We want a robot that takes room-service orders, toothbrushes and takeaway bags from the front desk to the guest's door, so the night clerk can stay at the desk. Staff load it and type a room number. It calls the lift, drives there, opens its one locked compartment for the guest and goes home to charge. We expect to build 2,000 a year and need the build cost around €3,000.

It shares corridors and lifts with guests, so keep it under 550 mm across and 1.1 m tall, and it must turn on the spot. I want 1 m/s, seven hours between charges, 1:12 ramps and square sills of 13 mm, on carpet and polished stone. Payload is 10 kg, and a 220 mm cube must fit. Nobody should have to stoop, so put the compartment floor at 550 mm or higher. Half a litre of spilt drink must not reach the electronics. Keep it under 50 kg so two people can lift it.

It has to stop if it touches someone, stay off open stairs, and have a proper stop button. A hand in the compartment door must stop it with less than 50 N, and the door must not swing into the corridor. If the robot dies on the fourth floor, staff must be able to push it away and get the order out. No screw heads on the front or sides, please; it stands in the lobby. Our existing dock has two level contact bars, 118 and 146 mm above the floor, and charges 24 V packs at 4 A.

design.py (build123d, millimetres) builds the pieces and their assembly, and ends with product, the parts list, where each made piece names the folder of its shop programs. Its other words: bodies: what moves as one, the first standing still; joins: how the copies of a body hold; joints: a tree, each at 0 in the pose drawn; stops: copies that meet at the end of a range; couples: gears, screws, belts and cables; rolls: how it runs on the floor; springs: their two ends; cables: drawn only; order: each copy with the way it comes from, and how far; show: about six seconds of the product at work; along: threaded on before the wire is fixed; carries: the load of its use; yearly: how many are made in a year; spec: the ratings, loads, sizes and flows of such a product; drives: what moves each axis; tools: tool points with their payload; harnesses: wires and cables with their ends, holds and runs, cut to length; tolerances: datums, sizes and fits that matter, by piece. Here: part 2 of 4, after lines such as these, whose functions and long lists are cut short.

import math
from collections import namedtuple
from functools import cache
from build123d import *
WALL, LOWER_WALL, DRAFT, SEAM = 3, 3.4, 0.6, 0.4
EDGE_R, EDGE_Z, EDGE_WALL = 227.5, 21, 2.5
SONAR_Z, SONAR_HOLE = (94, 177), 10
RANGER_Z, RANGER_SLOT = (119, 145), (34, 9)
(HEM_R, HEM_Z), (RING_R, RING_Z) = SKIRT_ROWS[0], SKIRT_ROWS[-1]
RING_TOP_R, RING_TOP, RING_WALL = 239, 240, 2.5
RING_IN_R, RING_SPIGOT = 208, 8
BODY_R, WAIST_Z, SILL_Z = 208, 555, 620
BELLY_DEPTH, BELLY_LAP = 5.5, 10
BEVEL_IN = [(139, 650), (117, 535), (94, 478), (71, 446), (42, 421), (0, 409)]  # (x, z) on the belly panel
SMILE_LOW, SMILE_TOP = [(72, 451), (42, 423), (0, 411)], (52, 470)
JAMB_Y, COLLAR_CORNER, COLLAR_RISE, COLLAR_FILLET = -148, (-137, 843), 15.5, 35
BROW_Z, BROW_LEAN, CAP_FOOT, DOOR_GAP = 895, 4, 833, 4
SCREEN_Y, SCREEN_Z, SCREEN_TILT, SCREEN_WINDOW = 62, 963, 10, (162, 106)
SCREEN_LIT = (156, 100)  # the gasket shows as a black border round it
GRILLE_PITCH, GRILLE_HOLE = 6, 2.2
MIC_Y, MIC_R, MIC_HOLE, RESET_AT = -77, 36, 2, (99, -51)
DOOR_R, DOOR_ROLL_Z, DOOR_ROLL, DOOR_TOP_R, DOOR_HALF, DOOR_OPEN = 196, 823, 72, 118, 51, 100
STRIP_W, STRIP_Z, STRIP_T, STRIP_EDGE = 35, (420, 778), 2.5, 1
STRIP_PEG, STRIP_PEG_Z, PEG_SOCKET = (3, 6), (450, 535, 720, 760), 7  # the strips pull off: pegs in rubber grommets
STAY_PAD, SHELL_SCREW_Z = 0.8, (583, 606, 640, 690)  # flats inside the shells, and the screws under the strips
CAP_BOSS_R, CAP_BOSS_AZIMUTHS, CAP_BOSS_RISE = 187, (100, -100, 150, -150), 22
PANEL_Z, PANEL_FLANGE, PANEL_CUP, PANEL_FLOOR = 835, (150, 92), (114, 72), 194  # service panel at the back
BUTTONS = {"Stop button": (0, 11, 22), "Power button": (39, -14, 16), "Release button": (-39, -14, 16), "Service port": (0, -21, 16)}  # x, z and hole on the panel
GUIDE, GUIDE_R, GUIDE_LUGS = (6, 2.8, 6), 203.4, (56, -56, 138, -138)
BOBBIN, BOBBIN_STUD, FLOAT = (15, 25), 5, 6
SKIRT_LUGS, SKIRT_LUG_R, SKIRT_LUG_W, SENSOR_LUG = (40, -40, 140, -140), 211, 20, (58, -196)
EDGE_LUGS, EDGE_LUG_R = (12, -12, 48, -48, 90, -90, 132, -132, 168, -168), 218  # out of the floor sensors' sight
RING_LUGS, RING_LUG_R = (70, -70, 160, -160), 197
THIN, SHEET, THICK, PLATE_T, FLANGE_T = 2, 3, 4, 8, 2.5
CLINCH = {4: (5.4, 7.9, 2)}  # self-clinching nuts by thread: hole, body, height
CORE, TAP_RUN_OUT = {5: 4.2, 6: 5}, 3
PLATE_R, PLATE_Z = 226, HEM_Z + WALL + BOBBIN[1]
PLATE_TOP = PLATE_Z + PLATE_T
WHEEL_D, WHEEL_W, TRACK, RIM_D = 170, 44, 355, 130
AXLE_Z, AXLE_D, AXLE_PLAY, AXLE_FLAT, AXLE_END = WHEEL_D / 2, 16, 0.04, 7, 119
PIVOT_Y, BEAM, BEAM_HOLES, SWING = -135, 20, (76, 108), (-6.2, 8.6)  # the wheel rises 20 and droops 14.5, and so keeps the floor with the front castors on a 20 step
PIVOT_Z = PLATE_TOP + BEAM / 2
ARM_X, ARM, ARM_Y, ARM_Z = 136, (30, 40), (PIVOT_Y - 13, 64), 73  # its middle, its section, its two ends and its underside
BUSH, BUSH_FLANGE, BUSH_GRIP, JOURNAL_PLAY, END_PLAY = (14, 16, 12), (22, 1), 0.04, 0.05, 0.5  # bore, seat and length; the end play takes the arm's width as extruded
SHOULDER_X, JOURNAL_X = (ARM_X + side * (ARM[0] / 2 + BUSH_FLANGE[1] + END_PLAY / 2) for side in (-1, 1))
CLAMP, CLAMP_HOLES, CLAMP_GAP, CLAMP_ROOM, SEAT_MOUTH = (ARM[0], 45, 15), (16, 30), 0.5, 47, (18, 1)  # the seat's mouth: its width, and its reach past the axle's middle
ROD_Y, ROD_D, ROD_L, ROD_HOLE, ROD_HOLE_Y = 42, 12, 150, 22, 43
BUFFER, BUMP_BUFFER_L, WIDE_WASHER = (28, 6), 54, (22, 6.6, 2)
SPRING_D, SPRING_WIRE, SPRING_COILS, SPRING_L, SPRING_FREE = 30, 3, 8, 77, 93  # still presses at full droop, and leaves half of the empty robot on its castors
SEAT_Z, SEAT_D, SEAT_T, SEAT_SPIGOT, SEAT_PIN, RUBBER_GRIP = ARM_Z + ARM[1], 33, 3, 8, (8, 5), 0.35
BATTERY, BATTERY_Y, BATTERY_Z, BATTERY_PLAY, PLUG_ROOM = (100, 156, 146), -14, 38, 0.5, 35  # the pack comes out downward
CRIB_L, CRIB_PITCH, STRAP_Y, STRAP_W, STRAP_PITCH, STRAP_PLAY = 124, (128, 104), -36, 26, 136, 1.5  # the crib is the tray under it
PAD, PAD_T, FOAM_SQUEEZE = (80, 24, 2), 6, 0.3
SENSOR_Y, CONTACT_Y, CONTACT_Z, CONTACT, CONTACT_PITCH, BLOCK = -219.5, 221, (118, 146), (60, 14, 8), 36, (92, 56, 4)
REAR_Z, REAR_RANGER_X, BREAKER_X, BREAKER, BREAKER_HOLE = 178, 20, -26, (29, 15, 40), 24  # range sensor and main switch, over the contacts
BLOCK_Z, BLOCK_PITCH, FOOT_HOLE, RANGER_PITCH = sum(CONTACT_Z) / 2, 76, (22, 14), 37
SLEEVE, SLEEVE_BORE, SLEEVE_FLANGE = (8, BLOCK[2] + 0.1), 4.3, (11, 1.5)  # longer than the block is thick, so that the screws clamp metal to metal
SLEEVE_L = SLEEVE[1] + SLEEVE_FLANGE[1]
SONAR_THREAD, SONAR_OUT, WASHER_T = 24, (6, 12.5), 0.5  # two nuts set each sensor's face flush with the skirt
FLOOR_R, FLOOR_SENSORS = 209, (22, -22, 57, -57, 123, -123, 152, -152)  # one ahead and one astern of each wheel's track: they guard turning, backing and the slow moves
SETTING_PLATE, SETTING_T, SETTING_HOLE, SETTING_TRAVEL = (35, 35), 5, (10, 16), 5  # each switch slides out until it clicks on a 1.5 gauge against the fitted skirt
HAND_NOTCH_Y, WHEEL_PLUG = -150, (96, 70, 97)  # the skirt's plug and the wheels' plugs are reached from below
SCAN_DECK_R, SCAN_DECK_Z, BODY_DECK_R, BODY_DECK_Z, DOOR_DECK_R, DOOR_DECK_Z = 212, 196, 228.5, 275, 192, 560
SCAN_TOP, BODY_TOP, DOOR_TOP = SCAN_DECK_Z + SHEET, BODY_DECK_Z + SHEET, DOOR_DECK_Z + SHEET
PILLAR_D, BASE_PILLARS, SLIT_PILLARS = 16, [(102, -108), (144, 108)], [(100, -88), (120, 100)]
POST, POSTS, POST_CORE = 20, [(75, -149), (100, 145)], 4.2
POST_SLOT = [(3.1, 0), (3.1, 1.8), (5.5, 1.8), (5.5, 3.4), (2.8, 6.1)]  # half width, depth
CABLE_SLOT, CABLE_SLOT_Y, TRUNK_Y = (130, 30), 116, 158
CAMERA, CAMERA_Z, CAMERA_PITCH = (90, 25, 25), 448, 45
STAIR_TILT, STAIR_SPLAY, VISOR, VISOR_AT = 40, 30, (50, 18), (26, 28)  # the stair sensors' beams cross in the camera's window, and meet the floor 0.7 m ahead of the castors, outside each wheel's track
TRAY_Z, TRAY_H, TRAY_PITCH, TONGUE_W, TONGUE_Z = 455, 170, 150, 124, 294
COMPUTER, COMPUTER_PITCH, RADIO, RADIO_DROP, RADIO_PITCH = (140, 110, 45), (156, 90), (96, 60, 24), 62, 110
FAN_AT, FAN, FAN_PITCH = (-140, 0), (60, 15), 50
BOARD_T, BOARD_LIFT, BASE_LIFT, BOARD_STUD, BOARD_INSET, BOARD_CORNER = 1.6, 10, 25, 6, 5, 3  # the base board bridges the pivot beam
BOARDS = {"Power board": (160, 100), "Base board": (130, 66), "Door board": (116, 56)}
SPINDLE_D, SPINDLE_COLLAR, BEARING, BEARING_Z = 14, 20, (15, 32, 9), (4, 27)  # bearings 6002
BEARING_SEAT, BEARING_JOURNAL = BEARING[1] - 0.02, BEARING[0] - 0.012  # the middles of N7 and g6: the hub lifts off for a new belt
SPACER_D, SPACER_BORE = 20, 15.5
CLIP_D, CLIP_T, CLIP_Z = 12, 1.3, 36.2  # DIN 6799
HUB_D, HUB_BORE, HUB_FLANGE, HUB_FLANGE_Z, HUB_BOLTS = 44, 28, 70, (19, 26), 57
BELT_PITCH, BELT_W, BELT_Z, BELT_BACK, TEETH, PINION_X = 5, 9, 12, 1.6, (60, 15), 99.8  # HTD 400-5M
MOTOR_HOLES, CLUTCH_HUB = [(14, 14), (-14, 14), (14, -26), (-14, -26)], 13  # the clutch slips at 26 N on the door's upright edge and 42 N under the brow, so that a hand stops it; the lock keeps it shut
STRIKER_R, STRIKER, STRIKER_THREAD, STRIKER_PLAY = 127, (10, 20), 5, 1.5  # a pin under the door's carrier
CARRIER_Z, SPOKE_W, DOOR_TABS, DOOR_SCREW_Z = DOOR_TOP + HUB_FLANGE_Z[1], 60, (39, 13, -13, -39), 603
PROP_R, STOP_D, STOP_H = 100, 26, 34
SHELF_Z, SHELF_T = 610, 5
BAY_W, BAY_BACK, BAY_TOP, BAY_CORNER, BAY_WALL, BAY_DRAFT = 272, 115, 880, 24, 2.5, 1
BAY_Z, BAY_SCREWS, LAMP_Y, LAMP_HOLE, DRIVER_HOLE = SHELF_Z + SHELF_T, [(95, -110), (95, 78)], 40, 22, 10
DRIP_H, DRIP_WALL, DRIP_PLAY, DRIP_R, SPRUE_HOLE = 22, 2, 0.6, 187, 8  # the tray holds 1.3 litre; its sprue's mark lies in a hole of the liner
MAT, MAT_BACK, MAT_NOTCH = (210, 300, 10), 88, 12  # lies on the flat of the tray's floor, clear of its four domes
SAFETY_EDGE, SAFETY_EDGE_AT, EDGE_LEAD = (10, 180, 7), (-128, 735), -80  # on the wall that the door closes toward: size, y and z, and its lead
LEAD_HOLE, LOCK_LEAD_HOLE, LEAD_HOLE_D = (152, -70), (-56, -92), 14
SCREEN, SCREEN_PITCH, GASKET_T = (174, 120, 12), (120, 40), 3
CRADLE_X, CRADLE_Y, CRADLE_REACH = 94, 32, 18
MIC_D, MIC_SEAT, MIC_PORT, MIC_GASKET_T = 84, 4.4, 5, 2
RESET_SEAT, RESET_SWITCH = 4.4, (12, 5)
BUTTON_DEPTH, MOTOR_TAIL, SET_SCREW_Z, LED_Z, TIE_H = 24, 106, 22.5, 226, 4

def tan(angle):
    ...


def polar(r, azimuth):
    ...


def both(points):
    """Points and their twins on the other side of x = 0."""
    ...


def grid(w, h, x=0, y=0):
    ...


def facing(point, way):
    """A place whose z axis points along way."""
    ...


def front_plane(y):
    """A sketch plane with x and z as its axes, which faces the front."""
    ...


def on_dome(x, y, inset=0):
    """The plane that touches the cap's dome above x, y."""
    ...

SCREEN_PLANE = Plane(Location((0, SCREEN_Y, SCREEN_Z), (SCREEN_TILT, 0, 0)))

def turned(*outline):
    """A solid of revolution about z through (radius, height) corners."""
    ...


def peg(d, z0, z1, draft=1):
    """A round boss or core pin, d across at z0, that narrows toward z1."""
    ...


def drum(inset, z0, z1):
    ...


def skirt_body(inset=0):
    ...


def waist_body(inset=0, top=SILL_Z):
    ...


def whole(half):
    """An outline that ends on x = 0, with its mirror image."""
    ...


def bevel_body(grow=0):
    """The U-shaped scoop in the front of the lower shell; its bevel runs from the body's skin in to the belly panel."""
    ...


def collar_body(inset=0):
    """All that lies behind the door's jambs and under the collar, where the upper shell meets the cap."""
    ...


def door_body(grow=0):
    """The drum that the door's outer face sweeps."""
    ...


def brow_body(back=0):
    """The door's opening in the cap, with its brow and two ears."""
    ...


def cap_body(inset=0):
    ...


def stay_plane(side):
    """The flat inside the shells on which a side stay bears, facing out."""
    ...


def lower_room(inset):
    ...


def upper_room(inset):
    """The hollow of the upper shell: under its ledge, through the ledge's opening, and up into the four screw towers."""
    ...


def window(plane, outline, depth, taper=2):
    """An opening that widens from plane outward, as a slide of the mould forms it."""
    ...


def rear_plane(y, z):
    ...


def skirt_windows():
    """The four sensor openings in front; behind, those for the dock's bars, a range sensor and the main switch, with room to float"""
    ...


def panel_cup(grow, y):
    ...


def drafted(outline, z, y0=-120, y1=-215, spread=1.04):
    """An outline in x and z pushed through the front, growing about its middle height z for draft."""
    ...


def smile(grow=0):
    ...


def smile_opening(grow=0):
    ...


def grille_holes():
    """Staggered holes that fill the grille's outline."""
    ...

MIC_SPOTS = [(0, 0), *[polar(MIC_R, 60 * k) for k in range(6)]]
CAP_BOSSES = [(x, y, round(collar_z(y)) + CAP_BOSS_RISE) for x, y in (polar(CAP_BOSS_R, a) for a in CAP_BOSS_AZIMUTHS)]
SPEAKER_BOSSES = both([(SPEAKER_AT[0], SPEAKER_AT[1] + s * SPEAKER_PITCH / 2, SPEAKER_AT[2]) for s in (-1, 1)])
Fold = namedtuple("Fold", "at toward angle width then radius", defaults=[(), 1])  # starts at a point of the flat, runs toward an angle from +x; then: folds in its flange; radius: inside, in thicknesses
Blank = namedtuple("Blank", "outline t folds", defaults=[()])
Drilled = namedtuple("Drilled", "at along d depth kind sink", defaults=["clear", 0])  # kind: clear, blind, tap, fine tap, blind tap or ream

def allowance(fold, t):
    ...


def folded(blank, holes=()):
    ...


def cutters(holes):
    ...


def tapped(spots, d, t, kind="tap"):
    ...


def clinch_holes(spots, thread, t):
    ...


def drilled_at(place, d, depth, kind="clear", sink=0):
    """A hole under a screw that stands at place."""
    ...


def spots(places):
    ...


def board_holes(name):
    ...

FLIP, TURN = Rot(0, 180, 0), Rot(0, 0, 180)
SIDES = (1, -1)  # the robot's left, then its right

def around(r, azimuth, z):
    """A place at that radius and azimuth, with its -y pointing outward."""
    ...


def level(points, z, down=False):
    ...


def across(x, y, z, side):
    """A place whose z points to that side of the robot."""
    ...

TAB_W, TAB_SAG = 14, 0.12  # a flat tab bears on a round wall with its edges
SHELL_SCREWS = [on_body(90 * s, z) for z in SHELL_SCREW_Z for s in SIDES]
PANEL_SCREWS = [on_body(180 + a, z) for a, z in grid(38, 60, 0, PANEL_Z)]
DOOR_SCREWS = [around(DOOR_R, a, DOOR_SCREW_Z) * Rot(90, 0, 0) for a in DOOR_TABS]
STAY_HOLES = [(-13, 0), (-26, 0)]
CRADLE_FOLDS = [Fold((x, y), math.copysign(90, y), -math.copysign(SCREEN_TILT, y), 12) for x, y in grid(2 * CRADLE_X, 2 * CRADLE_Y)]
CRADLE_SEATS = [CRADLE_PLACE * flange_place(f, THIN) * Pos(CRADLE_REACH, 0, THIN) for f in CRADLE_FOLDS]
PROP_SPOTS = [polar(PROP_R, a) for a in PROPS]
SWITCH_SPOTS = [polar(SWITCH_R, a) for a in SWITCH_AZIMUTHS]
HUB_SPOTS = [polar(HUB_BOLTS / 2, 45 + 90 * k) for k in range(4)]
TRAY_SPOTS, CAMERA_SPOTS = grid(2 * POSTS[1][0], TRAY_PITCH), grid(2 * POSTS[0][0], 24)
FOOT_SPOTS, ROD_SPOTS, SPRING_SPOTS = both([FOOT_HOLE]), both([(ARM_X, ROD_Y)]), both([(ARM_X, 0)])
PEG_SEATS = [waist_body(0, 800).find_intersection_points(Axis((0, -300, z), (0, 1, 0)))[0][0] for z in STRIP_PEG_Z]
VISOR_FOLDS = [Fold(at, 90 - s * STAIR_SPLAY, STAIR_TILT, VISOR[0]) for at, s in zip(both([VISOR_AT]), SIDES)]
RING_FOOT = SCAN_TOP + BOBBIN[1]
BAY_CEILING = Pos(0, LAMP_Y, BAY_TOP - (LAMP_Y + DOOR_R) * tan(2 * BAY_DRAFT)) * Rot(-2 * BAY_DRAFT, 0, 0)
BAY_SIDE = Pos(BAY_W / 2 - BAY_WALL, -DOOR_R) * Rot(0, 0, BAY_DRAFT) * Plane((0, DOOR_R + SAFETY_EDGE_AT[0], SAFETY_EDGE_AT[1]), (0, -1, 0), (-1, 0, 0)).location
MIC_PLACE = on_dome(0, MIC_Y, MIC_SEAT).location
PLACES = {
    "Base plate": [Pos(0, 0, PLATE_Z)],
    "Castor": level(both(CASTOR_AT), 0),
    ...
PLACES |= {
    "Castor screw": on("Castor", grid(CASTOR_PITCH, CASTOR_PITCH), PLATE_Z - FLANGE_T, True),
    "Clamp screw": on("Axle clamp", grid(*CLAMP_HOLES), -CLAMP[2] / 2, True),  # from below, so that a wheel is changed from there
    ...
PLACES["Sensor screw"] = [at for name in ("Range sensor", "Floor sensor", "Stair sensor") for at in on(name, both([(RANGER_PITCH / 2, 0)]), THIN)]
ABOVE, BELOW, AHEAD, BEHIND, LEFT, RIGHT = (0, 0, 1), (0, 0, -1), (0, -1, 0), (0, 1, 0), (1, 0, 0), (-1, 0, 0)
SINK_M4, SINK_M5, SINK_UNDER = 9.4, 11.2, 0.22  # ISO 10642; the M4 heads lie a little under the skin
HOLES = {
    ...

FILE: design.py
    "Body deck": clinch_holes(spots(PLACES["Fan screw"]), 4, SHEET) + tapped(spots(PLACES["Board standoff"][:4]), 3, SHEET),
    "Post": [Drilled((0, 0, 0), (0, 0, 1), 5, 15, "tap"), Drilled((0, 0, DOOR_DECK_Z - BODY_TOP), (0, 0, -1), 5, 15, "tap")],
    "Electronics tray": clinch_holes(grid(*COMPUTER_PITCH) + both([(RADIO_PITCH / 2, -RADIO_DROP)]), 4, SHEET),
    "Door deck": clinch_holes(spots(PLACES["Stay screw"]), 4, SHEET) + tapped(spots(PLACES["Board standoff"][4:] + PLACES["Lock screw"]), 3, SHEET) + tapped(SWITCH_SPOTS, 8, SHEET, "fine tap"),
    "Door hub": [Drilled((x, y, HUB_FLANGE_Z[1]), (0, 0, -1), 4.5, 8) for x, y in HUB_SPOTS],
    "Door carrier": [drilled_at(Pos(0, 0, -CARRIER_Z) * at * Pos(0, 0, -WALL), 4, THICK + 1, "tap") for at in DOOR_SCREWS],
    "Side stay": [drilled_at(PLACES["Side stay"][0].inverse() * at * Pos(0, 0, -WALL - STAY_PAD), 4, THICK + 1, "tap") for at in SHELL_SCREWS[::2]],
    "Bay shelf": tapped(both(BAY_SCREWS), 4, SHELF_T) + [Drilled((x, y, SHELF_T), (0, 0, -1), 5.5, SHELF_T + 1, sink=SINK_M5) for x, y in [(0, 0), *PROP_SPOTS]],
    "Bay liner": [Drilled((x, y, BAY_Z), (0, 0, 1), 5, BAY_WALL + 1) for x, y in both(BAY_SCREWS)] + [Drilled((0, 0, BAY_Z), (0, 0, 1), SPRUE_HOLE, BAY_WALL + 1), drilled_at(BAY_CEILING, LAMP_HOLE, BAY_WALL + 1)]
    + [drilled_at(at, DRIVER_HOLE, BAY_WALL + 1) for at in PLACES["Liner plug"]] + [drilled_at(BAY_SIDE * Pos(0, EDGE_LEAD, -BAY_WALL) * FLIP, 8, BAY_WALL + 1)],
    "Service panel": [drilled_at(at * Pos(0, 0, THIN), 3.6, THIN + 1) for at in PANEL_SCREWS],
    "Door": [drilled_at(at, 5, WALL + 1) for at in DOOR_SCREWS],
    "Lower shell": [drilled_at(at, 5, WALL + 2, sink=SINK_M4) for at in SHELL_SCREWS[:4]] + [drilled_at(at, PEG_SOCKET, WALL + 2) for at in PLACES["Strip grommet"][:4]],
    "Upper shell": [drilled_at(at, 5, WALL + 2, sink=SINK_M4) for at in SHELL_SCREWS[4:]] + [drilled_at(at, 4, WALL + 1) for at in PANEL_SCREWS]
    + [drilled_at(at, PEG_SOCKET, WALL + 2) for at in PLACES["Strip grommet"][4:]] + [Drilled(at, BELOW, 4, WALL + 1) for at in CAP_BOSSES],
}


def with_holes(moulding, name):
    with BuildPart() as p:
        add(moulding)
        add(cutters(HOLES[name]), mode=Mode.SUBTRACT)
    return p.part


# ---- Covers
def make_bottom_edge():
    """A soft toe guard that hangs from the skirt and moves with it. Its wall thickens upward on both sides, so that one half of the mould forms all that lies under the lugs."""
    lean = (HEM_Z - EDGE_Z) * tan(DRAFT)
    with BuildPart() as p:
        add(turned((EDGE_R - EDGE_WALL, EDGE_Z), (EDGE_R - 1, EDGE_Z), (EDGE_R, EDGE_Z + 3), (EDGE_R + lean, HEM_Z), (EDGE_R - EDGE_WALL - lean, HEM_Z)))
        with BuildSketch(Plane.XY.offset(HEM_Z)):
            with Locations(*[around(EDGE_LUG_R + 10, a, 0) for a in EDGE_LUGS]):
                SlotCenterToCenter(20, 14, rotation=90)
            Circle(EDGE_R - 1, mode=Mode.INTERSECT)
            with Locations(*spots(PLACES["Edge screw"])):
                Circle(1.8, mode=Mode.SUBTRACT)
        extrude(amount=-EDGE_WALL)
    return p.part


def skirt_lugs(grow=0):
    """Inside the hem: four for the rubber mounts, ten for the bottom edge, one for the sensor bracket"""
    with BuildSketch() as s:
        with Locations(*[around(EDGE_LUG_R + 10, a, 0) for a in EDGE_LUGS]):
            SlotCenterToCenter(20, 10 + 2 * grow, rotation=90)
        with Locations(*[around(SKIRT_LUG_R + 20, a, 0) for a in SKIRT_LUGS]):
            SlotCenterToCenter(40, SKIRT_LUG_W + 2 * grow, rotation=90)
        with Locations((0, SENSOR_LUG[1] + grow)):
            RectangleRounded(SENSOR_LUG[0] + 2 * grow, 50, 4, align=(Align.CENTER, Align.MAX))
    return s.sketch


@cache
def skirt_moulding():
    with BuildPart() as lugs:
        with BuildSketch(Plane.XY.offset(HEM_Z)):
            add(skirt_lugs())
            with Locations(*spots(PLACES["Skirt screw"] + PLACES["Foot screw"][:2])):
                Circle(2.5, mode=Mode.SUBTRACT)
            with Locations(*spots(PLACES["Edge insert"])):
                Circle(2, mode=Mode.SUBTRACT)
        extrude(amount=WALL)
    with BuildPart() as p:
        add(skirt_body())
        add(skirt_body(WALL) - lugs.part, mode=Mode.SUBTRACT)
    return p.part


def make_skirt():
    with BuildPart() as p:
        add(skirt_moulding())
        add(skirt_windows(), mode=Mode.SUBTRACT)
    return p.part


RING_UNDERSIDE = [(RING_IN_R, RING_FOOT), (RING_IN_R + 0.4, RING_TOP - RING_WALL), (RING_TOP_R - 1.7, RING_TOP - RING_WALL), (RING_R - 5.6, RING_Z + 5), (RING_R - 5.4, RING_Z - RING_SPIGOT)]


def make_light_ring():
    """Its cone and its flat top both glow; the top is the floor of the scanner's slit, the inner wall carries the LED strip, and the spigot moves it with the skirt."""
    spigot = [(RING_R - WALL - 0.9, RING_Z - RING_SPIGOT), (RING_R - WALL - 0.4, RING_Z + SEAM), (RING_R, RING_Z + SEAM), (RING_R - 0.05, RING_Z + 2.4)]
    with BuildPart() as p:
        add(turned(*RING_UNDERSIDE, *spigot, (RING_TOP_R, RING_TOP), (RING_IN_R + 0.4 - RING_WALL, RING_TOP), (RING_IN_R - RING_WALL, RING_FOOT)))
        with BuildSketch(Plane.XY.offset(RING_FOOT)):
            with Locations(*[around(RING_LUG_R + 10, a, 0) for a in RING_LUGS]):
                SlotCenterToCenter(20, 14, rotation=90)
            Circle(RING_IN_R - 1, mode=Mode.INTERSECT)
            with Locations(*spots(PLACES["Ring screw"])):
                Circle(2.75, mode=Mode.SUBTRACT)
        extrude(amount=RING_WALL)
    return p.part


def lap(inset, height, front):
    """The tongue of the lower shell, or its rebate in the upper one: behind y = front, out to inset under the skin"""
    with BuildPart() as p:
        add(turned((BODY_R - 6, SILL_Z), (BODY_R - inset, SILL_Z), (BODY_R - inset - 0.2, SILL_Z + height), (BODY_R - 6, SILL_Z + height)))
        split(bisect_by=front_plane(front), keep=Keep.BOTTOM)
    return p.part


@cache
def lower_moulding():
    with BuildPart() as room:
        add(lower_room(LOWER_WALL))
        for side in SIDES:
            with Locations(Rot(0, 0, 90 - 90 * side) * Pos(BODY_R - WALL - STAY_PAD, 0, SILL_Z) * Rot(0, -DRAFT, 0)):
                Box(10, 30, 2 * (SILL_Z - DOOR_TOP), align=(Align.MIN, Align.CENTER, Align.CENTER), mode=Mode.SUBTRACT)
    with BuildPart() as p:
        add(waist_body())
        add(bevel_body(), mode=Mode.SUBTRACT)
        add(lap(1.7, 3, JAMB_Y + 20))
        add(room.part, mode=Mode.SUBTRACT)
        with BuildSketch(Plane.XY.offset(SILL_Z - 4)):  # lugs that lead the upper shell on
            with Locations(*[around(GUIDE_R + 0.8, a, 0) for a in GUIDE_LUGS]):
                Rectangle(GUIDE[0] + 1, GUIDE[1] + 2)
        extrude(amount=3.8, taper=1)
        with BuildSketch(Plane.XY.offset(SILL_Z - 1)):
            with Locations(*[around(GUIDE_R, a, 0) for a in GUIDE_LUGS]):
                Rectangle(*GUIDE[:2])
        extrude(amount=GUIDE[2] + 1, taper=2)
    return p.part


def make_lower_shell():
    return with_holes(lower_moulding(), "Lower shell")


def upper_rebate():
    return lap(1.4, 3.4, JAMB_Y + 18)


def panel_window():
    return panel_cup(0.4, PANEL_FLOOR - WALL)


@cache
def upper_moulding():
    with BuildPart() as room:
        add(upper_room(WALL))
        for side in SIDES:
            split(bisect_by=stay_plane(side), keep=Keep.BOTTOM)
    with BuildPart() as p:
        add(drum(0, SILL_Z + SEAM, 960), rotation=(0, 0, -90))
        add(collar_body(), mode=Mode.INTERSECT)
        fillet([e for e in p.faces().filter_by(GeomType.CONE).edges() if e.center().Z > SILL_Z + 5], 2.5)
        for x, y, z in CAP_BOSSES:
            with Locations((x, y)):
                add(peg(14, z - CAP_BOSS_RISE - 3, z + 1.5))
                add(peg(8.6, z + 2, z, 3), mode=Mode.SUBTRACT)  # the cap's boss pilots here
        add([room.part, panel_window()], mode=Mode.SUBTRACT)
        add(upper_rebate(), mode=Mode.SUBTRACT)
    return p.part


def make_upper_shell():
    return with_holes(upper_moulding(), "Upper shell")


@cache
def cap_bosses():
    """Screw bosses for the upper shell, the screen bracket and the speakers, cored up to the wall"""
    small = [tuple(at.position) for at in CRADLE_SEATS] + SPEAKER_BOSSES
    with BuildPart() as p:
        for feet, d, pilot in ((CAP_BOSSES, 7.5, 2.9), (small, 6.2, 2.4)):
            with Locations(*feet):
                add(turned((pilot / 2, 0), (d / 2, 0), (d / 2 + 45 * tan(DRAFT), 45), (pilot / 2 - 45 * tan(DRAFT), 45)))
    return p.part


@cache
def cap_room():
    """The hollow of the cap, less the lip that returns round the door's opening."""
    with BuildPart() as lip:
        add(brow_body(WALL))
        add(door_body(DOOR_GAP), mode=Mode.SUBTRACT)
    with BuildPart() as p:
        add(cap_body(WALL))
        add(lip.part, mode=Mode.SUBTRACT)
        add(cap_bosses(), mode=Mode.SUBTRACT)
        with Locations(MIC_PLACE):
            Cone(MIC_D / 2 + 0.5, MIC_D / 2 + 4.5, 4, align=(Align.CENTER, Align.CENTER, Align.MIN), mode=Mode.SUBTRACT)
        with Locations(*PLACES["Reset switch"]):
            Cone(RESET_SWITCH[0] / 2 + 0.5, RESET_SWITCH[0] / 2 + 3.5, 3, align=(Align.CENTER, Align.CENTER, Align.MIN), mode=Mode.SUBTRACT)
    return p.part


def pin_tip(at):
    """A grille hole over a boss is blind."""
    if any(math.dist(at, boss[:2]) < 5.2 for boss in SPEAKER_BOSSES):
        return cap_body().find_intersection_points(Axis((*at, 1000), (0, 0, -1)))[0][0] - Vector(0, 0, 0.9)
    return on_dome(*at).origin - Vector(0, 0, 8)


@cache
def cap_openings():
    """The screen's window, the two speaker grilles, seven microphone holes and the reset pinhole."""
    mics = [(v.X, v.Y) for v in (on_dome(0, MIC_Y).from_local_coords(at) for at in MIC_SPOTS)]
    pins = [(at, GRILLE_HOLE) for at in both(grille_holes())] + [(at, MIC_HOLE) for at in [*mics, RESET_AT]]
    with BuildSketch() as pane:
        RectangleRounded(*SCREEN_WINDOW, 1)
    return [window(SCREEN_PLANE.offset(-WALL - 1), pane.sketch, 6, 15), *[Solid.make_cylinder(d / 2, 15, Plane(pin_tip(at))) for at, d in pins]]


@cache
def cap_skin():
    with BuildPart() as p:
        add(cap_body())
        add(collar_body(-SEAM), mode=Mode.SUBTRACT)
    return p.part


@cache
def make_top_cap():
    with BuildPart() as p:
        add(cap_skin())
        add(cap_room(), mode=Mode.SUBTRACT)
        add(cap_openings(), mode=Mode.SUBTRACT, clean=False)
    return p.part


def make_belly_panel():
    edge = [(x + BELLY_LAP * bool(x), z - BELLY_LAP * k / 4) for k, (x, z) in enumerate(BEVEL_IN)]
    with BuildSketch() as outline:
        with BuildLine():
            u = Spline(*whole(edge))
            Line(u @ 1, u @ 0)
        make_face()
    with BuildPart() as p:
        add(drum(BELLY_DEPTH, 380, SILL_Z))
        add(drum(BELLY_DEPTH + WALL, 380, SILL_Z), mode=Mode.SUBTRACT)
        add(drafted(outline.sketch, 540, spread=0.97), mode=Mode.INTERSECT)
        add(smile_opening(-1), mode=Mode.SUBTRACT)
    return p.part


def make_camera_window():
    """Black to the eye and clear to infrared; its field stands in the smile, its rim lies behind the belly panel."""
    with BuildPart() as field:
        add(drum(BELLY_DEPTH + 1.5, 380, 500))
        add(smile_opening(-1.3), mode=Mode.INTERSECT)
    with BuildPart() as p:
        add(drum(BELLY_DEPTH + WALL, 380, 500))
        add(drafted(smile(7), SMILE_LOW[0][1] - 10, -170, spread=0.97), mode=Mode.INTERSECT)
        add(field.part)
        add(drum(BELLY_DEPTH + WALL + 1.5, 380, 500), mode=Mode.SUBTRACT)
    return p.part


@cache
def door_moulding():
    with BuildPart() as p:
        add(door_body())
        add(door_body(-WALL), mode=Mode.SUBTRACT)
        with BuildSketch(Plane.XY.offset(CARRIER_Z)):
            Polygon((0, 0), polar(400, -DOOR_HALF), polar(400, DOOR_HALF), align=None)
            Circle(DOOR_TOP_R, mode=Mode.SUBTRACT)
        extrude(amount=400, mode=Mode.INTERSECT)
    return p.part


def make_door():
    return with_holes(door_moulding(), "Door")


def make_side_strip():
    with BuildPart() as p:
        add(waist_body(-STRIP_T, 800))
        add(waist_body(0, 800), mode=Mode.SUBTRACT)
        with BuildSketch(front_plane(-190)):
            with Locations((0, sum(STRIP_Z) / 2)):
                SlotOverall(STRIP_Z[1] - STRIP_Z[0] + 0.6, STRIP_W + 0.6, rotation=90)
        extrude(amount=35, taper=1, mode=Mode.INTERSECT)
        fillet(p.faces().sort_by(SortBy.AREA)[-2:].sort_by(Axis.Y)[0].edges(), STRIP_EDGE)
        with Locations(*[facing(at, BEHIND) for at in PEG_SEATS]):
            add(turned((0, -1), (STRIP_PEG[0] / 2 + 0.1, -1), (STRIP_PEG[0] / 2, STRIP_PEG[1] - 1), (STRIP_PEG[0] / 2 - 0.5, STRIP_PEG[1]), (0, STRIP_PEG[1])))
    return p.part


@cache
def panel_moulding():
    """A recess for the stop, power and release buttons and the service port"""
    with BuildPart() as p:
        with BuildSketch(rear_plane(PANEL_FLOOR - WALL, PANEL_Z)):
            RectangleRounded(*PANEL_FLANGE, 14)
        extrude(amount=35, taper=1)
        add(drum(0, 750, 900), mode=Mode.SUBTRACT)
        add(panel_cup(0, PANEL_FLOOR - WALL))
        add(drum(-THIN, 750, 900), mode=Mode.INTERSECT)
        add(panel_cup(-2.4, PANEL_FLOOR), mode=Mode.SUBTRACT)
        for name, (_, _, d) in BUTTONS.items():
            with Locations(*PLACES[name]):
                add(peg(d + 0.5, 1, -WALL - 1), mode=Mode.SUBTRACT)
    return p.part


def make_service_panel():
    return with_holes(panel_moulding(), "Service panel")


@cache
def bay_body(inset=0):
    """The bay as a block with a level floor; sides and ceiling close in toward the back."""
    half, back, top, depth = BAY_W / 2 - inset, BAY_BACK - inset, BAY_TOP - inset, BAY_BACK - inset + DOOR_R
    lean = (top - depth * tan(2 * BAY_DRAFT) - BAY_Z - inset) * tan(BAY_DRAFT)
    with BuildPart() as p:
        with BuildSketch():
            Polygon((-half, -DOOR_R), (half, -DOOR_R), *both([(half - 2 * DOOR_R * tan(BAY_DRAFT), DOOR_R)]), align=None)
        extrude(amount=1000)
        with BuildSketch(Plane.YZ):
            Polygon((-DOOR_R, BAY_Z + inset), (back, BAY_Z + inset), (back + lean, top - (depth + lean) * tan(2 * BAY_DRAFT)), (-DOOR_R, top), align=None)
        extrude(amount=BAY_W, both=True, mode=Mode.INTERSECT)
        fillet([e for e in p.edges() if e.center().Y > 1 - DOOR_R], BAY_CORNER - inset)
    return p.part


@cache
def liner_moulding():
    with BuildPart() as p:
        add(bay_body())
        add(bay_body(BAY_WALL), mode=Mode.SUBTRACT)
        add(door_body(-WALL - DOOR_GAP), mode=Mode.INTERSECT)
    return p.part


def make_bay_liner():
    return with_holes(liner_moulding(), "Bay liner")


@cache
def drip_body(inset=0, top=DRIP_H):
    floor = BAY_Z + BAY_WALL
    with BuildPart() as p:
        with Locations((0, 0, -DRIP_PLAY)):
            add(bay_body(BAY_WALL + DRIP_PLAY + inset))
        add(turned((0, floor - 1), (DRIP_R - inset - (DRIP_H + 1) * tan(10), floor - 1), (DRIP_R - inset + (top - DRIP_H) * tan(10), floor + top), (0, floor + top)), mode=Mode.INTERSECT)
    return p.part


def make_drip_tray():
    """Keeps a spilt drink in the bay, and lifts out for washing; four domes locate it on the heads of the liner's screws"""
    with BuildPart() as p:
        add(drip_body())
        add(drip_body(DRIP_WALL, DRIP_H + 1), mode=Mode.SUBTRACT)
        with Locations(*level(both(BAY_SCREWS), BAY_Z + BAY_WALL)):
            add(peg(9.5 + 2 * DRIP_WALL, 1, 3 + DRIP_WALL, 15))
            add(peg(9.5, -1, 3, 15), mode=Mode.SUBTRACT)
    return p.part


def make_contact_block():
    """Holds the charging contacts apart. It lies under the flanges of six sleeves, and carries none of the screws' load"""
    with BuildPart() as p:
        with BuildSketch():
            RectangleRounded(*BLOCK[:2], 3)
        extrude(amount=BLOCK[2], taper=1)
        with Locations(*both([(BLOCK_PITCH / 2, 0)]), *grid(CONTACT_PITCH, CONTACT_Z[1] - CONTACT_Z[0])):
            add(peg(SLEEVE[0] + 0.5, BLOCK[2], 0), mode=Mode.SUBTRACT)
    return p.part


# ---- Sheet metal
def wheel_opening():
    """Room in the base plate for a tyre, its arm, and the motor's lead with its plug."""
    inner, outer, tyre, lead = ARM_X - ARM[0] / 2 - 5, ARM_X + ARM[0] / 2 + 5, (TRACK + WHEEL_W) / 2 + 4.5, WHEEL_PLUG[0] - 18
    nose, reach = ARM_Y[0] - 4, WHEEL_D / 2 + 6
    with BuildSketch() as s:
        Polygon((inner, nose), (outer, nose), (outer, -reach), (tyre, -reach), (tyre, reach), (lead, reach), (lead, -20), (inner, -20), align=None)
        corners = s.vertices().sort_by(Axis.X)
        fillet(corners[:-2], 4)
        fillet(s.vertices().group_by(Axis.X)[-1], 20)
    return s.sketch


def base_plate_blank():
    with BuildSketch() as s:
        Circle(PLATE_R)
        with Locations((0, BATTERY_Y + PLUG_ROOM / 2)):
            RectangleRounded(BATTERY[0] + 2, BATTERY[1] + 2 + PLUG_ROOM, 4, mode=Mode.SUBTRACT)
        add([wheel_opening(), mirror(wheel_opening(), Plane.YZ, Mode.PRIVATE)], mode=Mode.SUBTRACT)
        with Locations((0, HAND_NOTCH_Y)):
            RectangleRounded(SENSOR_LUG[0] + 2 * FLOAT + 2, 100, 6, align=(Align.CENTER, Align.MAX), mode=Mode.SUBTRACT)
        with Locations(*both(BASE_PILLARS)):
            Circle(3.3, mode=Mode.SUBTRACT)
        with Locations(*[around(FLOOR_R, azimuth, 0) for azimuth in FLOOR_SENSORS]):
            RectangleRounded(16, 10, 2, mode=Mode.SUBTRACT)
    return Blank(s.sketch, PLATE_T)


def channel_folds(width, t, length, y=0):
    return [Fold((side * (width / 2 - 2 * t), y), 90 - 90 * side, 90, length) for side in SIDES]


def unrolled(fold, t, height):
    """How far past the start of a square fold the flat reaches to stand that high above the underside."""
    return allowance(fold, t) + height - 2 * t


def hat(t, length, height, pitch, play=BATTERY_PLAY):
    """A hat section round the battery, drawn lying on its crown; gives its folds, and the flat's x of screws pitch apart."""
    width = BATTERY[0] + 2 * (play + t)
    legs = channel_folds(width, t, length)
    knee = legs[0].at[0] + unrolled(legs[0], t, height - 2 * t)
    folds = [leg._replace(then=[Fold((side * knee, 0), leg.toward, -90, length)]) for leg, side in zip(legs, SIDES)]
    return folds, knee + allowance(legs[0], t) + (pitch - width) / 2 - t


def battery_tray_blank():
    """Hangs under the base plate, and presses the battery up into the pad."""
    folds, hole = hat(THIN, CRIB_L, PLATE_Z - BATTERY_Z + THIN, CRIB_PITCH[0])
    lips = [Fold((0, side * (BATTERY[1] / 2 + BATTERY_PLAY - THIN)), 90 * side, 90, 80) for side in SIDES]
    with BuildSketch() as s:
        RectangleRounded(2 * hole + 16, CRIB_L, 3)
        RectangleRounded(lips[0].width, 2 * (lips[0].at[1] + unrolled(lips[0], THIN, 24)), 3)
        with Locations(*grid(2 * hole, CRIB_PITCH[1])):
            SlotOverall(6.5, 4.8, mode=Mode.SUBTRACT)
    return Blank(s.sketch, THIN, folds + lips)


STRAP_H = BATTERY_Z + BATTERY[2] + PAD_T * (1 - FOAM_SQUEEZE) + SHEET - PLATE_TOP


def battery_strap_blank():
    folds, hole = hat(SHEET, STRAP_W, STRAP_H, STRAP_PITCH, STRAP_PLAY)
    with BuildSketch() as s:
        RectangleRounded(2 * hole + 16, STRAP_W, 3)
        with Locations(*both([(hole, 0)])):
            SlotOverall(6.5, 4.8, mode=Mode.SUBTRACT)
    return Blank(s.sketch, SHEET, folds)


def angle_outline(width, foot, top):
    """An angle that stands at the height foot with its face at y = 0; gives the flat, the fold, and the flat's y for a height in the robot."""
    fold = Fold((0, 2 * SHEET), -90, 90, width)
    flat_y = lambda z: 2 * SHEET - unrolled(fold, SHEET, z - foot)
    with BuildSketch() as s:
        with Locations((0, FOOT_HOLE[1] + 7)):
            RectangleRounded(width, FOOT_HOLE[1] + 7 - flat_y(top), 3, align=(Align.CENTER, Align.MAX))
    return s.sketch, fold, flat_y


def sensor_bracket_blank():
    outline, fold, flat_y = angle_outline(SENSOR_LUG[0], HEM_Z + WALL, SONAR_Z[1] + 13)
    with BuildSketch() as s:
        add(outline)
        with Locations(*[(0, flat_y(z)) for z in SONAR_Z]):
            Circle(6.25, mode=Mode.SUBTRACT)
        with Locations(*[(0, flat_y(z)) for z in RANGER_Z]):
            RectangleRounded(16, 10, 2, mode=Mode.SUBTRACT)
    return Blank(s.sketch, SHEET, [fold])

def contact_bracket_blank():
    outline, fold, flat_y = angle_outline(BLOCK[0], PLATE_TOP, REAR_Z + 13)
    with BuildSketch() as s:
        add(outline)
        with Locations(*FOOT_SPOTS):
            Circle(2.25, mode=Mode.SUBTRACT)
        with Locations((0, flat_y(BLOCK_Z))):
            RectangleRounded(CONTACT[0], BLOCK[1] - 4, 3, mode=Mode.SUBTRACT)
        with Locations((-REAR_RANGER_X, flat_y(REAR_Z))):
            RectangleRounded(16, 10, 2, mode=Mode.SUBTRACT)
        with Locations((-BREAKER_X, flat_y(REAR_Z))):
            Circle(6.25, mode=Mode.SUBTRACT)
    return Blank(s.sketch, SHEET, [fold])


def switch_plate_blank():
    with BuildSketch() as s:
        with Locations((0, SETTING_HOLE[1] / 2 + 1)):
            RectangleRounded(*SETTING_PLATE, 3)
        with Locations(*both([SETTING_HOLE])):
            SlotCenterToCenter(SETTING_TRAVEL, 4.5, rotation=90, mode=Mode.SUBTRACT)
    return Blank(s.sketch, SETTING_T)


def charging_contact_blank():
    with BuildSketch() as s:
        RectangleRounded(*CONTACT[:2], 4)
    return Blank(s.sketch, CONTACT[2])


def deck_outline(r, slot_y, *patterns):
    """A round deck with its cable slot, and clearance holes as (spots, diameter)."""
    with BuildSketch() as s:
        Circle(r)
        with Locations((0, slot_y)):
            SlotOverall(*CABLE_SLOT, mode=Mode.SUBTRACT)
        for points, d in patterns:
            with Locations(*points):
                Circle(d / 2, mode=Mode.SUBTRACT)
    return s.sketch


def scanner_deck_blank():
    return Blank(deck_outline(SCAN_DECK_R, CABLE_SLOT_Y, (both(BASE_PILLARS + SLIT_PILLARS) + ROD_SPOTS, 6.6), (SPRING_SPOTS, SEAT_PIN[0] + 0.2), (spots(PLACES["Scanner screw"]), 3.4)), SHEET)


def body_deck_blank():
    return Blank(deck_outline(BODY_DECK_R, CABLE_SLOT_Y, (both(SLIT_PILLARS), 6.6), (both(POSTS), 5.5), ([FAN_AT], FAN[0] - 4)), SHEET)


def door_deck_blank():
    with BuildSketch() as s:
        add(deck_outline(DOOR_DECK_R, TRUNK_Y, ([(0, 0), *PROP_SPOTS, *both(POSTS)], 5.5), ([LEAD_HOLE, LOCK_LEAD_HOLE], LEAD_HOLE_D)))
        with Locations((PINION_X, 0)):  # the motor slides here to tension the belt
            SlotOverall(18, 14, mode=Mode.SUBTRACT)
            with Locations(*MOTOR_HOLES):
                SlotOverall(8.5, 4.5, mode=Mode.SUBTRACT)
    return Blank(s.sketch, SHEET)


def camera_bracket_blank():
    """Two splayed visors over the camera carry the stair sensors."""
    starts, bend = [Pos(*f.at) * Rot(0, 0, f.toward) for f in VISOR_FOLDS], allowance(VISOR_FOLDS[0], SHEET)
    with BuildSketch() as s:
        RectangleRounded(2 * POSTS[0][0] + POST, 40, 4)
        with Locations(*[at * Pos(-SHEET, 0) for at in starts]):
            RectangleRounded(2 * VISOR[1], VISOR[0] + 2 * THICK, 1.5, align=(Align.MIN, Align.CENTER), mode=Mode.SUBTRACT)
        with Locations(*[at * Pos(bend + VISOR[1], 0) for at in starts]):
            RectangleRounded(VISOR[0], VISOR[0], 3, align=(Align.MAX, Align.CENTER))
        with Locations(*[at * Pos(bend + VISOR[1] / 2, 0) for at in starts]):
            RectangleRounded(8, 16, 2, mode=Mode.SUBTRACT)
        with Locations(*CAMERA_SPOTS):
            Circle(2.25, mode=Mode.SUBTRACT)
        with Locations(*both([(CAMERA_PITCH / 2, 0)])):
            Circle(1.7, mode=Mode.SUBTRACT)
        SlotOverall(24, 14, mode=Mode.SUBTRACT)
    return Blank(s.sketch, SHEET, VISOR_FOLDS)


def electronics_tray_blank():
    with BuildSketch() as s:
        RectangleRounded(2 * POSTS[1][0] + POST, TRAY_H, 5)
        RectangleRounded(TONGUE_W, TRAY_Z - TONGUE_Z, 5, align=(Align.CENTER, Align.MAX))  # the chassis' looms are tied here
        with Locations(*TRAY_SPOTS):
            Circle(2.25, mode=Mode.SUBTRACT)
    return Blank(s.sketch, SHEET)


def door_carrier_blank():
    root = DOOR_R - WALL - TAB_SAG - 2 * THICK
    folds = [Fold(polar(root, a), a - 90, 90, TAB_W) for a in DOOR_TABS]
    tab = unrolled(folds[0], THICK, DOOR_SCREW_Z - CARRIER_Z + 7)
    half = [(SPOKE_W / 2, 0), (SPOKE_W / 2, -PROP_R - 20), polar(root - 16, DOOR_TABS[0] + 4), polar(300, DOOR_TABS[0] + 4), (0, -300)]
    with BuildSketch() as s:
        Polygon(*whole(half)[::-1], align=None)
        Circle(root - 3, mode=Mode.INTERSECT)
        Circle(HUB_FLANGE / 2)
        fillet(s.vertices().filter_by_position(Axis.Y, -300, -10), 5)
        with Locations(*[around(root - 6, a, 0) for a in DOOR_TABS]):
            RectangleRounded(TAB_W, tab + 6, 2, align=(Align.CENTER, Align.MAX))
        Circle(HUB_D / 2 + 0.1, mode=Mode.SUBTRACT)
        with Locations(*HUB_SPOTS):
            Circle(2.25, mode=Mode.SUBTRACT)
        with Locations(*both(POSTS[:1])):  # a key reaches the post screws
            Circle(7, mode=Mode.SUBTRACT)
        with Locations((0, -150)):
            SlotOverall(110, 24, mode=Mode.SUBTRACT)
        with Locations((0, -STRIKER_R)):
            Circle(2.65, mode=Mode.SUBTRACT)
    return Blank(s.sketch, THICK, folds)


def side_stay_blank():
    fold = Fold((0, 0), 0, 90 + DRAFT, 22)
    with BuildSketch() as s:
        with Locations((-34, 0)):
            RectangleRounded(34 + unrolled(fold, THICK, SHELL_SCREW_Z[-1] + 12 - DOOR_TOP), fold.width, 4, align=(Align.MIN, Align.CENTER))
        with Locations(*STAY_HOLES):
            SlotOverall(6, 4.5, mode=Mode.SUBTRACT)
    return Blank(s.sketch, THICK, [fold])


def bay_shelf_blank():
    with BuildSketch() as s:
        with Locations((0, BAY_BACK - 15)):
            RectangleRounded(BAY_W - 40, 320, 12, align=(Align.CENTER, Align.MAX))
        Circle(DOOR_R - 10, mode=Mode.INTERSECT)
    return Blank(s.sketch, SHELF_T)


def screen_bracket_blank():
    """Carries the tilted screen; its four fingers lie level, so that their screws go straight up."""
    reach = CRADLE_Y + allowance(CRADLE_FOLDS[0], THIN) + CRADLE_REACH
    with BuildSketch() as s:
        Rectangle(2 * CRADLE_X, 2 * CRADLE_Y - 8)
        with Locations(*both([(CRADLE_X, 0)])):
            RectangleRounded(CRADLE_FOLDS[0].width, 2 * reach + 12, 3)
        with Locations(*grid(2 * CRADLE_X, 2 * reach), *grid(*SCREEN_PITCH)):
            Circle(1.8, mode=Mode.SUBTRACT)
        RectangleRounded(90, 28, 5, mode=Mode.SUBTRACT)
    return Blank(s.sketch, THIN, CRADLE_FOLDS)


def screen_gasket_blank():
    with BuildSketch() as s:
        RectangleRounded(*SCREEN[:2], 3)
        RectangleRounded(*SCREEN_LIT, 1, mode=Mode.SUBTRACT)
    return Blank(s.sketch, GASKET_T)


def microphone_gasket_blank():
    with BuildSketch() as s:
        Circle(MIC_D / 2)
        with Locations(*MIC_SPOTS):
            Circle(MIC_PORT / 2, mode=Mode.SUBTRACT)
    return Blank(s.sketch, MIC_GASKET_T)


def tray_mat_blank():
    """Soaks up what the tilted drip tray can't hold."""
    with BuildSketch() as s:
        with Locations((0, MAT_BACK)):
            RectangleRounded(*MAT[:2], 8, align=(Align.CENTER, Align.MAX))
        Circle(DRIP_R - 7, mode=Mode.INTERSECT)
        with Locations(*both(BAY_SCREWS)):
            Circle(MAT_NOTCH, mode=Mode.SUBTRACT)
    return Blank(s.sketch, MAT[2])


def battery_pad_blank():
    with BuildSketch() as s:
        RectangleRounded(*PAD)
    return Blank(s.sketch, PAD_T)


def make_base_plate():
    return folded(base_plate_blank(), HOLES["Base plate"])


def make_battery_tray():
    return folded(battery_tray_blank())


def make_battery_strap():
    return folded(battery_strap_blank())


def make_sensor_bracket():
    return folded(sensor_bracket_blank(), HOLES["Sensor bracket"])


def make_contact_bracket():
    return folded(contact_bracket_blank(), HOLES["Contact bracket"])


def make_switch_plate():
    return folded(switch_plate_blank(), HOLES["Switch plate"])


def make_charging_contact():
    return folded(charging_contact_blank(), HOLES["Charging contact"])


def make_scanner_deck():
    return folded(scanner_deck_blank(), HOLES["Scanner deck"])


def make_body_deck():
    return folded(body_deck_blank(), HOLES["Body deck"])


def make_door_deck():
    return folded(door_deck_blank(), HOLES["Door deck"])


def make_camera_bracket():
    return folded(camera_bracket_blank(), HOLES["Camera bracket"])


def make_electronics_tray():
    return folded(electronics_tray_blank(), HOLES["Electronics tray"])


def make_door_carrier():
    return folded(door_carrier_blank(), HOLES["Door carrier"])


def make_side_stay():
    return folded(side_stay_blank(), HOLES["Side stay"])


def make_bay_shelf():
    return folded(bay_shelf_blank(), HOLES["Bay shelf"])


def make_screen_bracket():
    return folded(screen_bracket_blank())


def make_screen_gasket():
    return folded(screen_gasket_blank())


def make_microphone_gasket():
    return folded(microphone_gasket_blank())


def make_battery_pad():
    return folded(battery_pad_blank())


def make_tray_mat():
    return folded(tray_mat_blank())


# ---- Profiles and bars
def post_outline():
    side = [(-POST / 2 + 1, 0), *[(-w, d) for w, d in POST_SLOT], *POST_SLOT[::-1], (POST / 2 - 1, 0)]
    return [tuple(Vector(x, d - POST / 2).rotate(Axis.Z, 90 * k))[:2] for k in range(4) for x, d in side]


def make_post():
    """A 20 x 20 profile with 6 mm slots."""
    with BuildPart() as p:
        with BuildSketch():
            Polygon(*post_outline(), align=None)
            Circle(POST_CORE / 2, mode=Mode.SUBTRACT)
        extrude(amount=DOOR_DECK_Z - BODY_TOP)
        add(cutters(HOLES["Post"]), mode=Mode.SUBTRACT)
    return p.part


def make_axle_clamp():
    """Bears on the flat of the motor's axle, and draws its round back into the wheel carrier's seat."""
    with BuildPart() as p:
        Box(*CLAMP)
        add(cutters(HOLES["Axle clamp"]), mode=Mode.SUBTRACT)
    return p.part


def make_wheel_carrier():
    """A trailing arm, with the axle at its origin. The pivot's bore and the half-round seat for the 16 mm axle are reamed side by side, and so set the wheel's direction."""
    with BuildPart() as p:
        with BuildSketch(Plane.YZ):
            with Locations((ARM_Y[0], ARM_Z - AXLE_Z)):
                Rectangle(ARM_Y[1] - ARM_Y[0], ARM[1], align=Align.MIN)
            Circle(AXLE_D / 2, mode=Mode.SUBTRACT)
            for width, top in (SEAT_MOUTH, (CLAMP_ROOM, CLAMP_GAP - AXLE_FLAT)):
                with Locations((0, top)):
                    Rectangle(width, ARM[1], align=(Align.CENTER, Align.MAX), mode=Mode.SUBTRACT)
        extrude(amount=ARM[0] / 2, both=True)
        with Locations(*[across(side * ARM[0] / 2, PIVOT_Y, PIVOT_Z - AXLE_Z, side) for side in SIDES]):
            CounterSinkHole(BUSH[1] / 2, BUSH[1] / 2 + LEAD_IN, counter_sink_angle=90)
        Hole(SEAT_PIN[0] / 2)
        with Locations((0, ROD_HOLE_Y)):
            Hole(ROD_HOLE / 2)
        add(cutters(HOLES["Wheel carrier"]), mode=Mode.SUBTRACT)
    return p.part


def tube(outer, bore, z0, z1):
    return turned((bore / 2, z0), (outer / 2, z0), (outer / 2, z1), (bore / 2, z1))


def make_buffer():
    return tube(BUFFER[0], ROD_D - RUBBER_GRIP, 0, BUFFER[1])


def make_bump_buffer():
    return tube(BUFFER[0], ROD_D - RUBBER_GRIP, 0, BUMP_BUFFER_L)


def make_door_stop():
    return tube(STOP_D, PILLAR_D - RUBBER_GRIP, 0, STOP_H)


def make_suspension_spring():
    return tube(SPRING_D, SPRING_D - 2 * SPRING_WIRE, 0, SPRING_L)  # the room that the coil takes


# ---- Turned pieces, as steps (diameter, from, to) along z
LEAD_IN, TAP_DEPTH, DRILL_DEPTH = 0.5, 16, 20
PILLARS = {  # diameter, length, thread
    "Base pillar": (PILLAR_D, SCAN_DECK_Z - PLATE_TOP, 6), "Slit pillar": (PILLAR_D, BODY_DECK_Z - SCAN_TOP, 6), "Shelf prop": (PILLAR_D, SHELF_Z - DOOR_TOP, 5), "Stop rod": (ROD_D, ROD_L, 6),
}
STEPS = {
    "Pivot beam": [(BUSH[0] - JOURNAL_PLAY, -JOURNAL_X, -SHOULDER_X), (1.5 * BEAM, -SHOULDER_X, SHOULDER_X), (BUSH[0] - JOURNAL_PLAY, SHOULDER_X, JOURNAL_X)],
    "Contact sleeve": [(SLEEVE[0], 0, SLEEVE[1]), (SLEEVE_FLANGE[0], SLEEVE[1], SLEEVE_L)],
    "Striker": [(STRIKER[0], 0, STRIKER[1])],
    "Spring cap": [(SPRING_D - 2 * SPRING_WIRE - 0.5, -SEAT_SPIGOT, 0), (SEAT_D, 0, SEAT_T), (SEAT_PIN[0] - 0.2, SEAT_T, SEAT_T + SEAT_PIN[1])],
    "Door spindle": [(SPINDLE_COLLAR, 0, BEARING_Z[0]), (BEARING_JOURNAL, BEARING_Z[0], CLIP_Z), (CLIP_D, CLIP_Z, CLIP_Z + CLIP_T + 0.05), (SPINDLE_D, CLIP_Z + CLIP_T + 0.05, SHELF_Z - DOOR_TOP)],
    "Bearing spacer": [(SPACER_D, BEARING_Z[0] + BEARING[2], BEARING_Z[1])],
    "Door hub": [(HUB_D - 0.05, BEARING_Z[0], HUB_FLANGE_Z[0]), (HUB_FLANGE, *HUB_FLANGE_Z), (HUB_D - 0.05, HUB_FLANGE_Z[1], BEARING_Z[1] + BEARING[2])],
    **{name: [(d, 0, length)] for name, (d, length, _) in PILLARS.items()},
}
UP, DOWN = (Align.CENTER, Align.CENTER, Align.MIN), (Align.CENTER, Align.CENTER, Align.MAX)


def shaft(name, bore=0, thread=0):
    """A stepped piece with a lead-in at both ends; bored through, or tapped at both ends."""
    steps = STEPS[name]
    with BuildPart() as p:
        for d, z0, z1 in steps:
            with Locations((0, 0, z0)):
                Cylinder(d / 2, z1 - z0, align=UP)
        rims = p.edges().filter_by(GeomType.CIRCLE).group_by(Axis.Z)
        chamfer(rims[0] + rims[-1], LEAD_IN)
        if bore:
            Hole(bore / 2)
        if thread:
            r = CORE[thread] / 2
            with Locations(Pos(0, 0, steps[0][1]), Pos(0, 0, steps[-1][2]) * FLIP):
                add(turned((0, 0), (thread / 2, 0), (thread / 2, TAP_DEPTH), (r, TAP_DEPTH), (r, DRILL_DEPTH), (0, DRILL_DEPTH + r * tan(31))), mode=Mode.SUBTRACT)
    return p.part


def make_pivot_beam():
    """Square bar with a journal at each end: both arms swing about one line, so that the wheels run parallel."""
    with BuildPart() as p:
        add(shaft("Pivot beam", thread=6))
        Box(BEAM, BEAM, 2 * JOURNAL_X, mode=Mode.INTERSECT)
        add(cutters(HOLES["Pivot beam"]), mode=Mode.SUBTRACT)
    return p.part


def make_stop_rod():
    return shaft("Stop rod", thread=PILLARS["Stop rod"][2])


def make_contact_sleeve():
    return shaft("Contact sleeve", bore=SLEEVE_BORE)


def make_striker():
    """Tapped right through."""
    return shaft("Striker", bore=STRIKER_THREAD)


def make_spring_cap():
    return shaft("Spring cap")


def make_base_pillar():
    return shaft("Base pillar", thread=PILLARS["Base pillar"][2])


def make_slit_pillar():
    return shaft("Slit pillar", thread=PILLARS["Slit pillar"][2])


def make_shelf_prop():
    return shaft("Shelf prop", thread=PILLARS["Shelf prop"][2])


def make_door_spindle():
    return shaft("Door spindle", thread=5)


def make_bearing_spacer():
    return shaft("Bearing spacer", bore=SPACER_BORE)


def make_door_hub():
    with BuildPart() as p:
        add(shaft("Door hub", bore=HUB_BORE))
        with Locations(*[(0, 0, z) for z in BEARING_Z]):
            Cylinder(BEARING_SEAT / 2, BEARING[2], align=UP, mode=Mode.SUBTRACT)
        mouths = p.edges().filter_by(GeomType.CIRCLE).filter_by(lambda e: abs(e.radius - BEARING_SEAT / 2) < 0.01).sort_by(Axis.Z)
        chamfer([mouths[0], mouths[-1]], LEAD_IN)
        add(cutters(HOLES["Door hub"]), mode=Mode.SUBTRACT)
    return p.part


# ---- Bare boards
def bare_board(name):
    with BuildPart() as p:
        with BuildSketch():
            RectangleRounded(*BOARDS[name], BOARD_CORNER)
            with Locations(*board_holes(name)):
                Circle(1.6, mode=Mode.SUBTRACT)
        extrude(amount=BOARD_T)
    return p.part


def make_power_board():
    return bare_board("Power board")


def make_base_board():
    return bare_board("Base board")


def make_door_board():
    return bare_board("Door board")


# ---- Standard parts
@cache
def screw(standard):
    """A screw by its name, such as ISO7380 M4x8."""
    kind, size = standard.split()
    d, length = map(float, size.lstrip("M").split("x"))
    r = d / 2
    head = {
        "ISO4762": [(0.75 * d + 0.5, 0), (0.75 * d + 0.5, 0.9 * d), (0.65 * d + 0.5, d), (0, d)],
        "ISO7380": [(min(0.95 * d, 5.25), 0), (min(0.95 * d, 5.25), 0.1 * d), (0.75 * d, 0.36 * d), (0.42 * d, 0.55 * d), (0, 0.55 * d)],
        "TAPPING": [(0.95 * d, 0), (0.95 * d, 0.48 * d), (0.62 * d, 0.83 * d), (0, 0.83 * d)],
        "ISO10642": [(1.12 * d, 0), (0, 0)],
    }[kind]
    with BuildPart() as p:
        add(turned((0, -length), (0.78 * r, -length), (r, 0.11 * d - length), (r, -0.62 * d * (kind == "ISO10642")), *head))
        with BuildSketch(Plane.XY.offset(head[-1][1])):
            RegularPolygon(0.35 * d, 6)
        extrude(amount=-0.4 * d, mode=Mode.SUBTRACT)
    return p.part


@cache
def nut(d, flats, height):
    with BuildPart() as p:
        with BuildSketch():
            RegularPolygon(flats / 2, 6, major_radius=False)
        extrude(amount=height)
        Hole(d / 2)
    return p.part


def clinch_nut(d):
    hole, body, height = CLINCH[d]
    return turned((d / 2, -0.9), (hole / 2, -0.9), (hole / 2, 0), (body / 2, 0), (body / 2, height), (d / 2, height))


def make_contact_washer():
    return tube(9, 4.3, 0, WASHER_T)


def make_panel_insert():
    return tube(4, 3, -3, 0)


def make_wide_washer():
    return tube(*WIDE_WASHER[:2], 0, WIDE_WASHER[2])


def standoff(length):
    with BuildPart() as p:
        with BuildSketch():
            RegularPolygon(2.5, 6, major_radius=False)
        extrude(amount=length)
        Cylinder(1.5, BOARD_STUD, align=DOWN)
        with Locations((0, 0, length)):
            Hole(1.5, 7)
    return p.part


def make_slot_nut():
    with BuildPart() as p:
        with BuildSketch(Plane.XZ):
            Polygon((2.9, -0.3), (-2.9, -0.3), (-2.9, -1.8), (-5, -1.8), (-5, -3.2), (-3.2, -5), (3.2, -5), (5, -3.2), (5, -1.8), (2.9, -1.8), align=None)
        extrude(amount=7, both=True)
        Hole(2)
        with Locations((0, 4.6, 1.5 - POST_SLOT[-1][1])):  # a sprung ball holds it where it is put
            Sphere(1.5)
    return p.part


def make_bearing_inner_ring():
    return tube(20.4, BEARING[0], 0, BEARING[2])


def make_bearing_outer_ring():
    return tube(BEARING[1], 20.6, 0, BEARING[2])  # in one with its balls and seals


def make_pivot_bush():
    bore, seat, (flange, t) = BUSH[0] / 2, (BUSH[1] + BUSH_GRIP) / 2, BUSH_FLANGE
    return turned((bore, t), (flange / 2, t), (flange / 2, 0), (seat, 0), (seat, t + LEAD_IN - BUSH[2]), (seat - 0.3, t - BUSH[2]), (bore, t - BUSH[2]))


def make_bumper_mount():
    d, h = BOBBIN
    return turned((0, -BOBBIN_STUD), (2, -BOBBIN_STUD), (2, 0), (d / 2, 0), (d / 2, h), (2, h), (2, h - 7), (0, h - 7))


def make_strip_grommet():
    bore, r = (STRIP_PEG[0] - RUBBER_GRIP) / 2, PEG_SOCKET / 2 + 0.1
    return turned((bore, -0.5), (r, -0.5), (r, -LOWER_WALL - 0.4), (r + 1.4, -LOWER_WALL - 0.4), (r + 1.4, -LOWER_WALL - 1.6), (bore, -LOWER_WALL - 1.6))


def make_liner_plug():
    r = DRIVER_HOLE / 2
    return turned((0, 1.2), (r + 2, 1.2), (r + 2, 0), (r, 0), (r, -BAY_WALL), (r + 0.6, -BAY_WALL), (r - 0.5, -BAY_WALL - 1.2), (0, -BAY_WALL - 1.2))


def make_spindle_clip():
    with BuildPart() as p:
        add(tube(23, CLIP_D, 0, CLIP_T))
        with Locations((10, 0)):
            Box(20, 0.85 * CLIP_D, 5, mode=Mode.SUBTRACT)
    return p.part


def make_pulley_set_screw():
    return turned((0, 0), (2, 0), (2, -4.5), (1.5, -5), (0, -5))


def grommet(length, width, t):
    """Lines a slot or a hole in a sheet of thickness t."""
    with BuildPart() as p:
        for grow, z, height, mode in ((0, 0, t, Mode.ADD), (5, -1.5, 1.5, Mode.ADD), (5, t, 1.5, Mode.ADD), (-3, -2, t + 4, Mode.SUBTRACT)):
            with BuildSketch(Plane.XY.offset(z)):
                SlotOverall(length + grow, width + grow) if length > width else Circle((width + grow) / 2)
            extrude(amount=height, mode=mode)
    return p.part


def make_slot_grommet():
    return grommet(*CABLE_SLOT, SHEET)


def make_lead_grommet():
    return grommet(LEAD_HOLE_D, LEAD_HOLE_D, SHEET)


def make_tie_mount():
    with BuildPart() as p:
        Box(12.5, 12.5, 1.5, align=UP)
        Box(5, 8, TIE_H, align=UP)
        with Locations((0, 0, 1.5)):
            Box(6, 4, 1.3, align=UP, mode=Mode.SUBTRACT)
    return p.part


# ---- Bought units
def make_hub_motor_stator():
    """The fixed hollow axle, whose flat ends in a shoulder for the clamp; the wound stator in one with the brake inside it"""
    with BuildPart() as p:
        with BuildSketch(Plane.YZ.offset(AXLE_END - TRACK / 2)):
            Circle((AXLE_D - AXLE_PLAY) / 2)
        extrude(amount=TRACK / 2 - AXLE_END + 19)
        with Locations((ARM_X + (CLAMP[0] - TRACK) / 2, 0, -AXLE_FLAT)):
            Box(60, AXLE_D, 2, align=(Align.MAX, Align.CENTER, Align.MAX), mode=Mode.SUBTRACT)
        Cylinder(53, 24, rotation=(0, 90, 0))
    return p.part


def make_hub_motor_rotor():
    with BuildPart() as p:
        with BuildSketch():
            Polygon((WHEEL_W / 2, 0), (WHEEL_W / 2, 24), (19, 34), (19, RIM_D / 2), (-19, RIM_D / 2), (-19, 28), (-WHEEL_W / 2, 20), (-WHEEL_W / 2, AXLE_D / 2 + 0.03),
                    (-12.1, AXLE_D / 2 + 0.03), (-12.1, 53.6), (12.1, 53.6), (12.1, AXLE_D / 2 + 0.03), (19.5, AXLE_D / 2 + 0.03), (19.5, 0), align=None)
        revolve(axis=Axis.X)
    return p.part
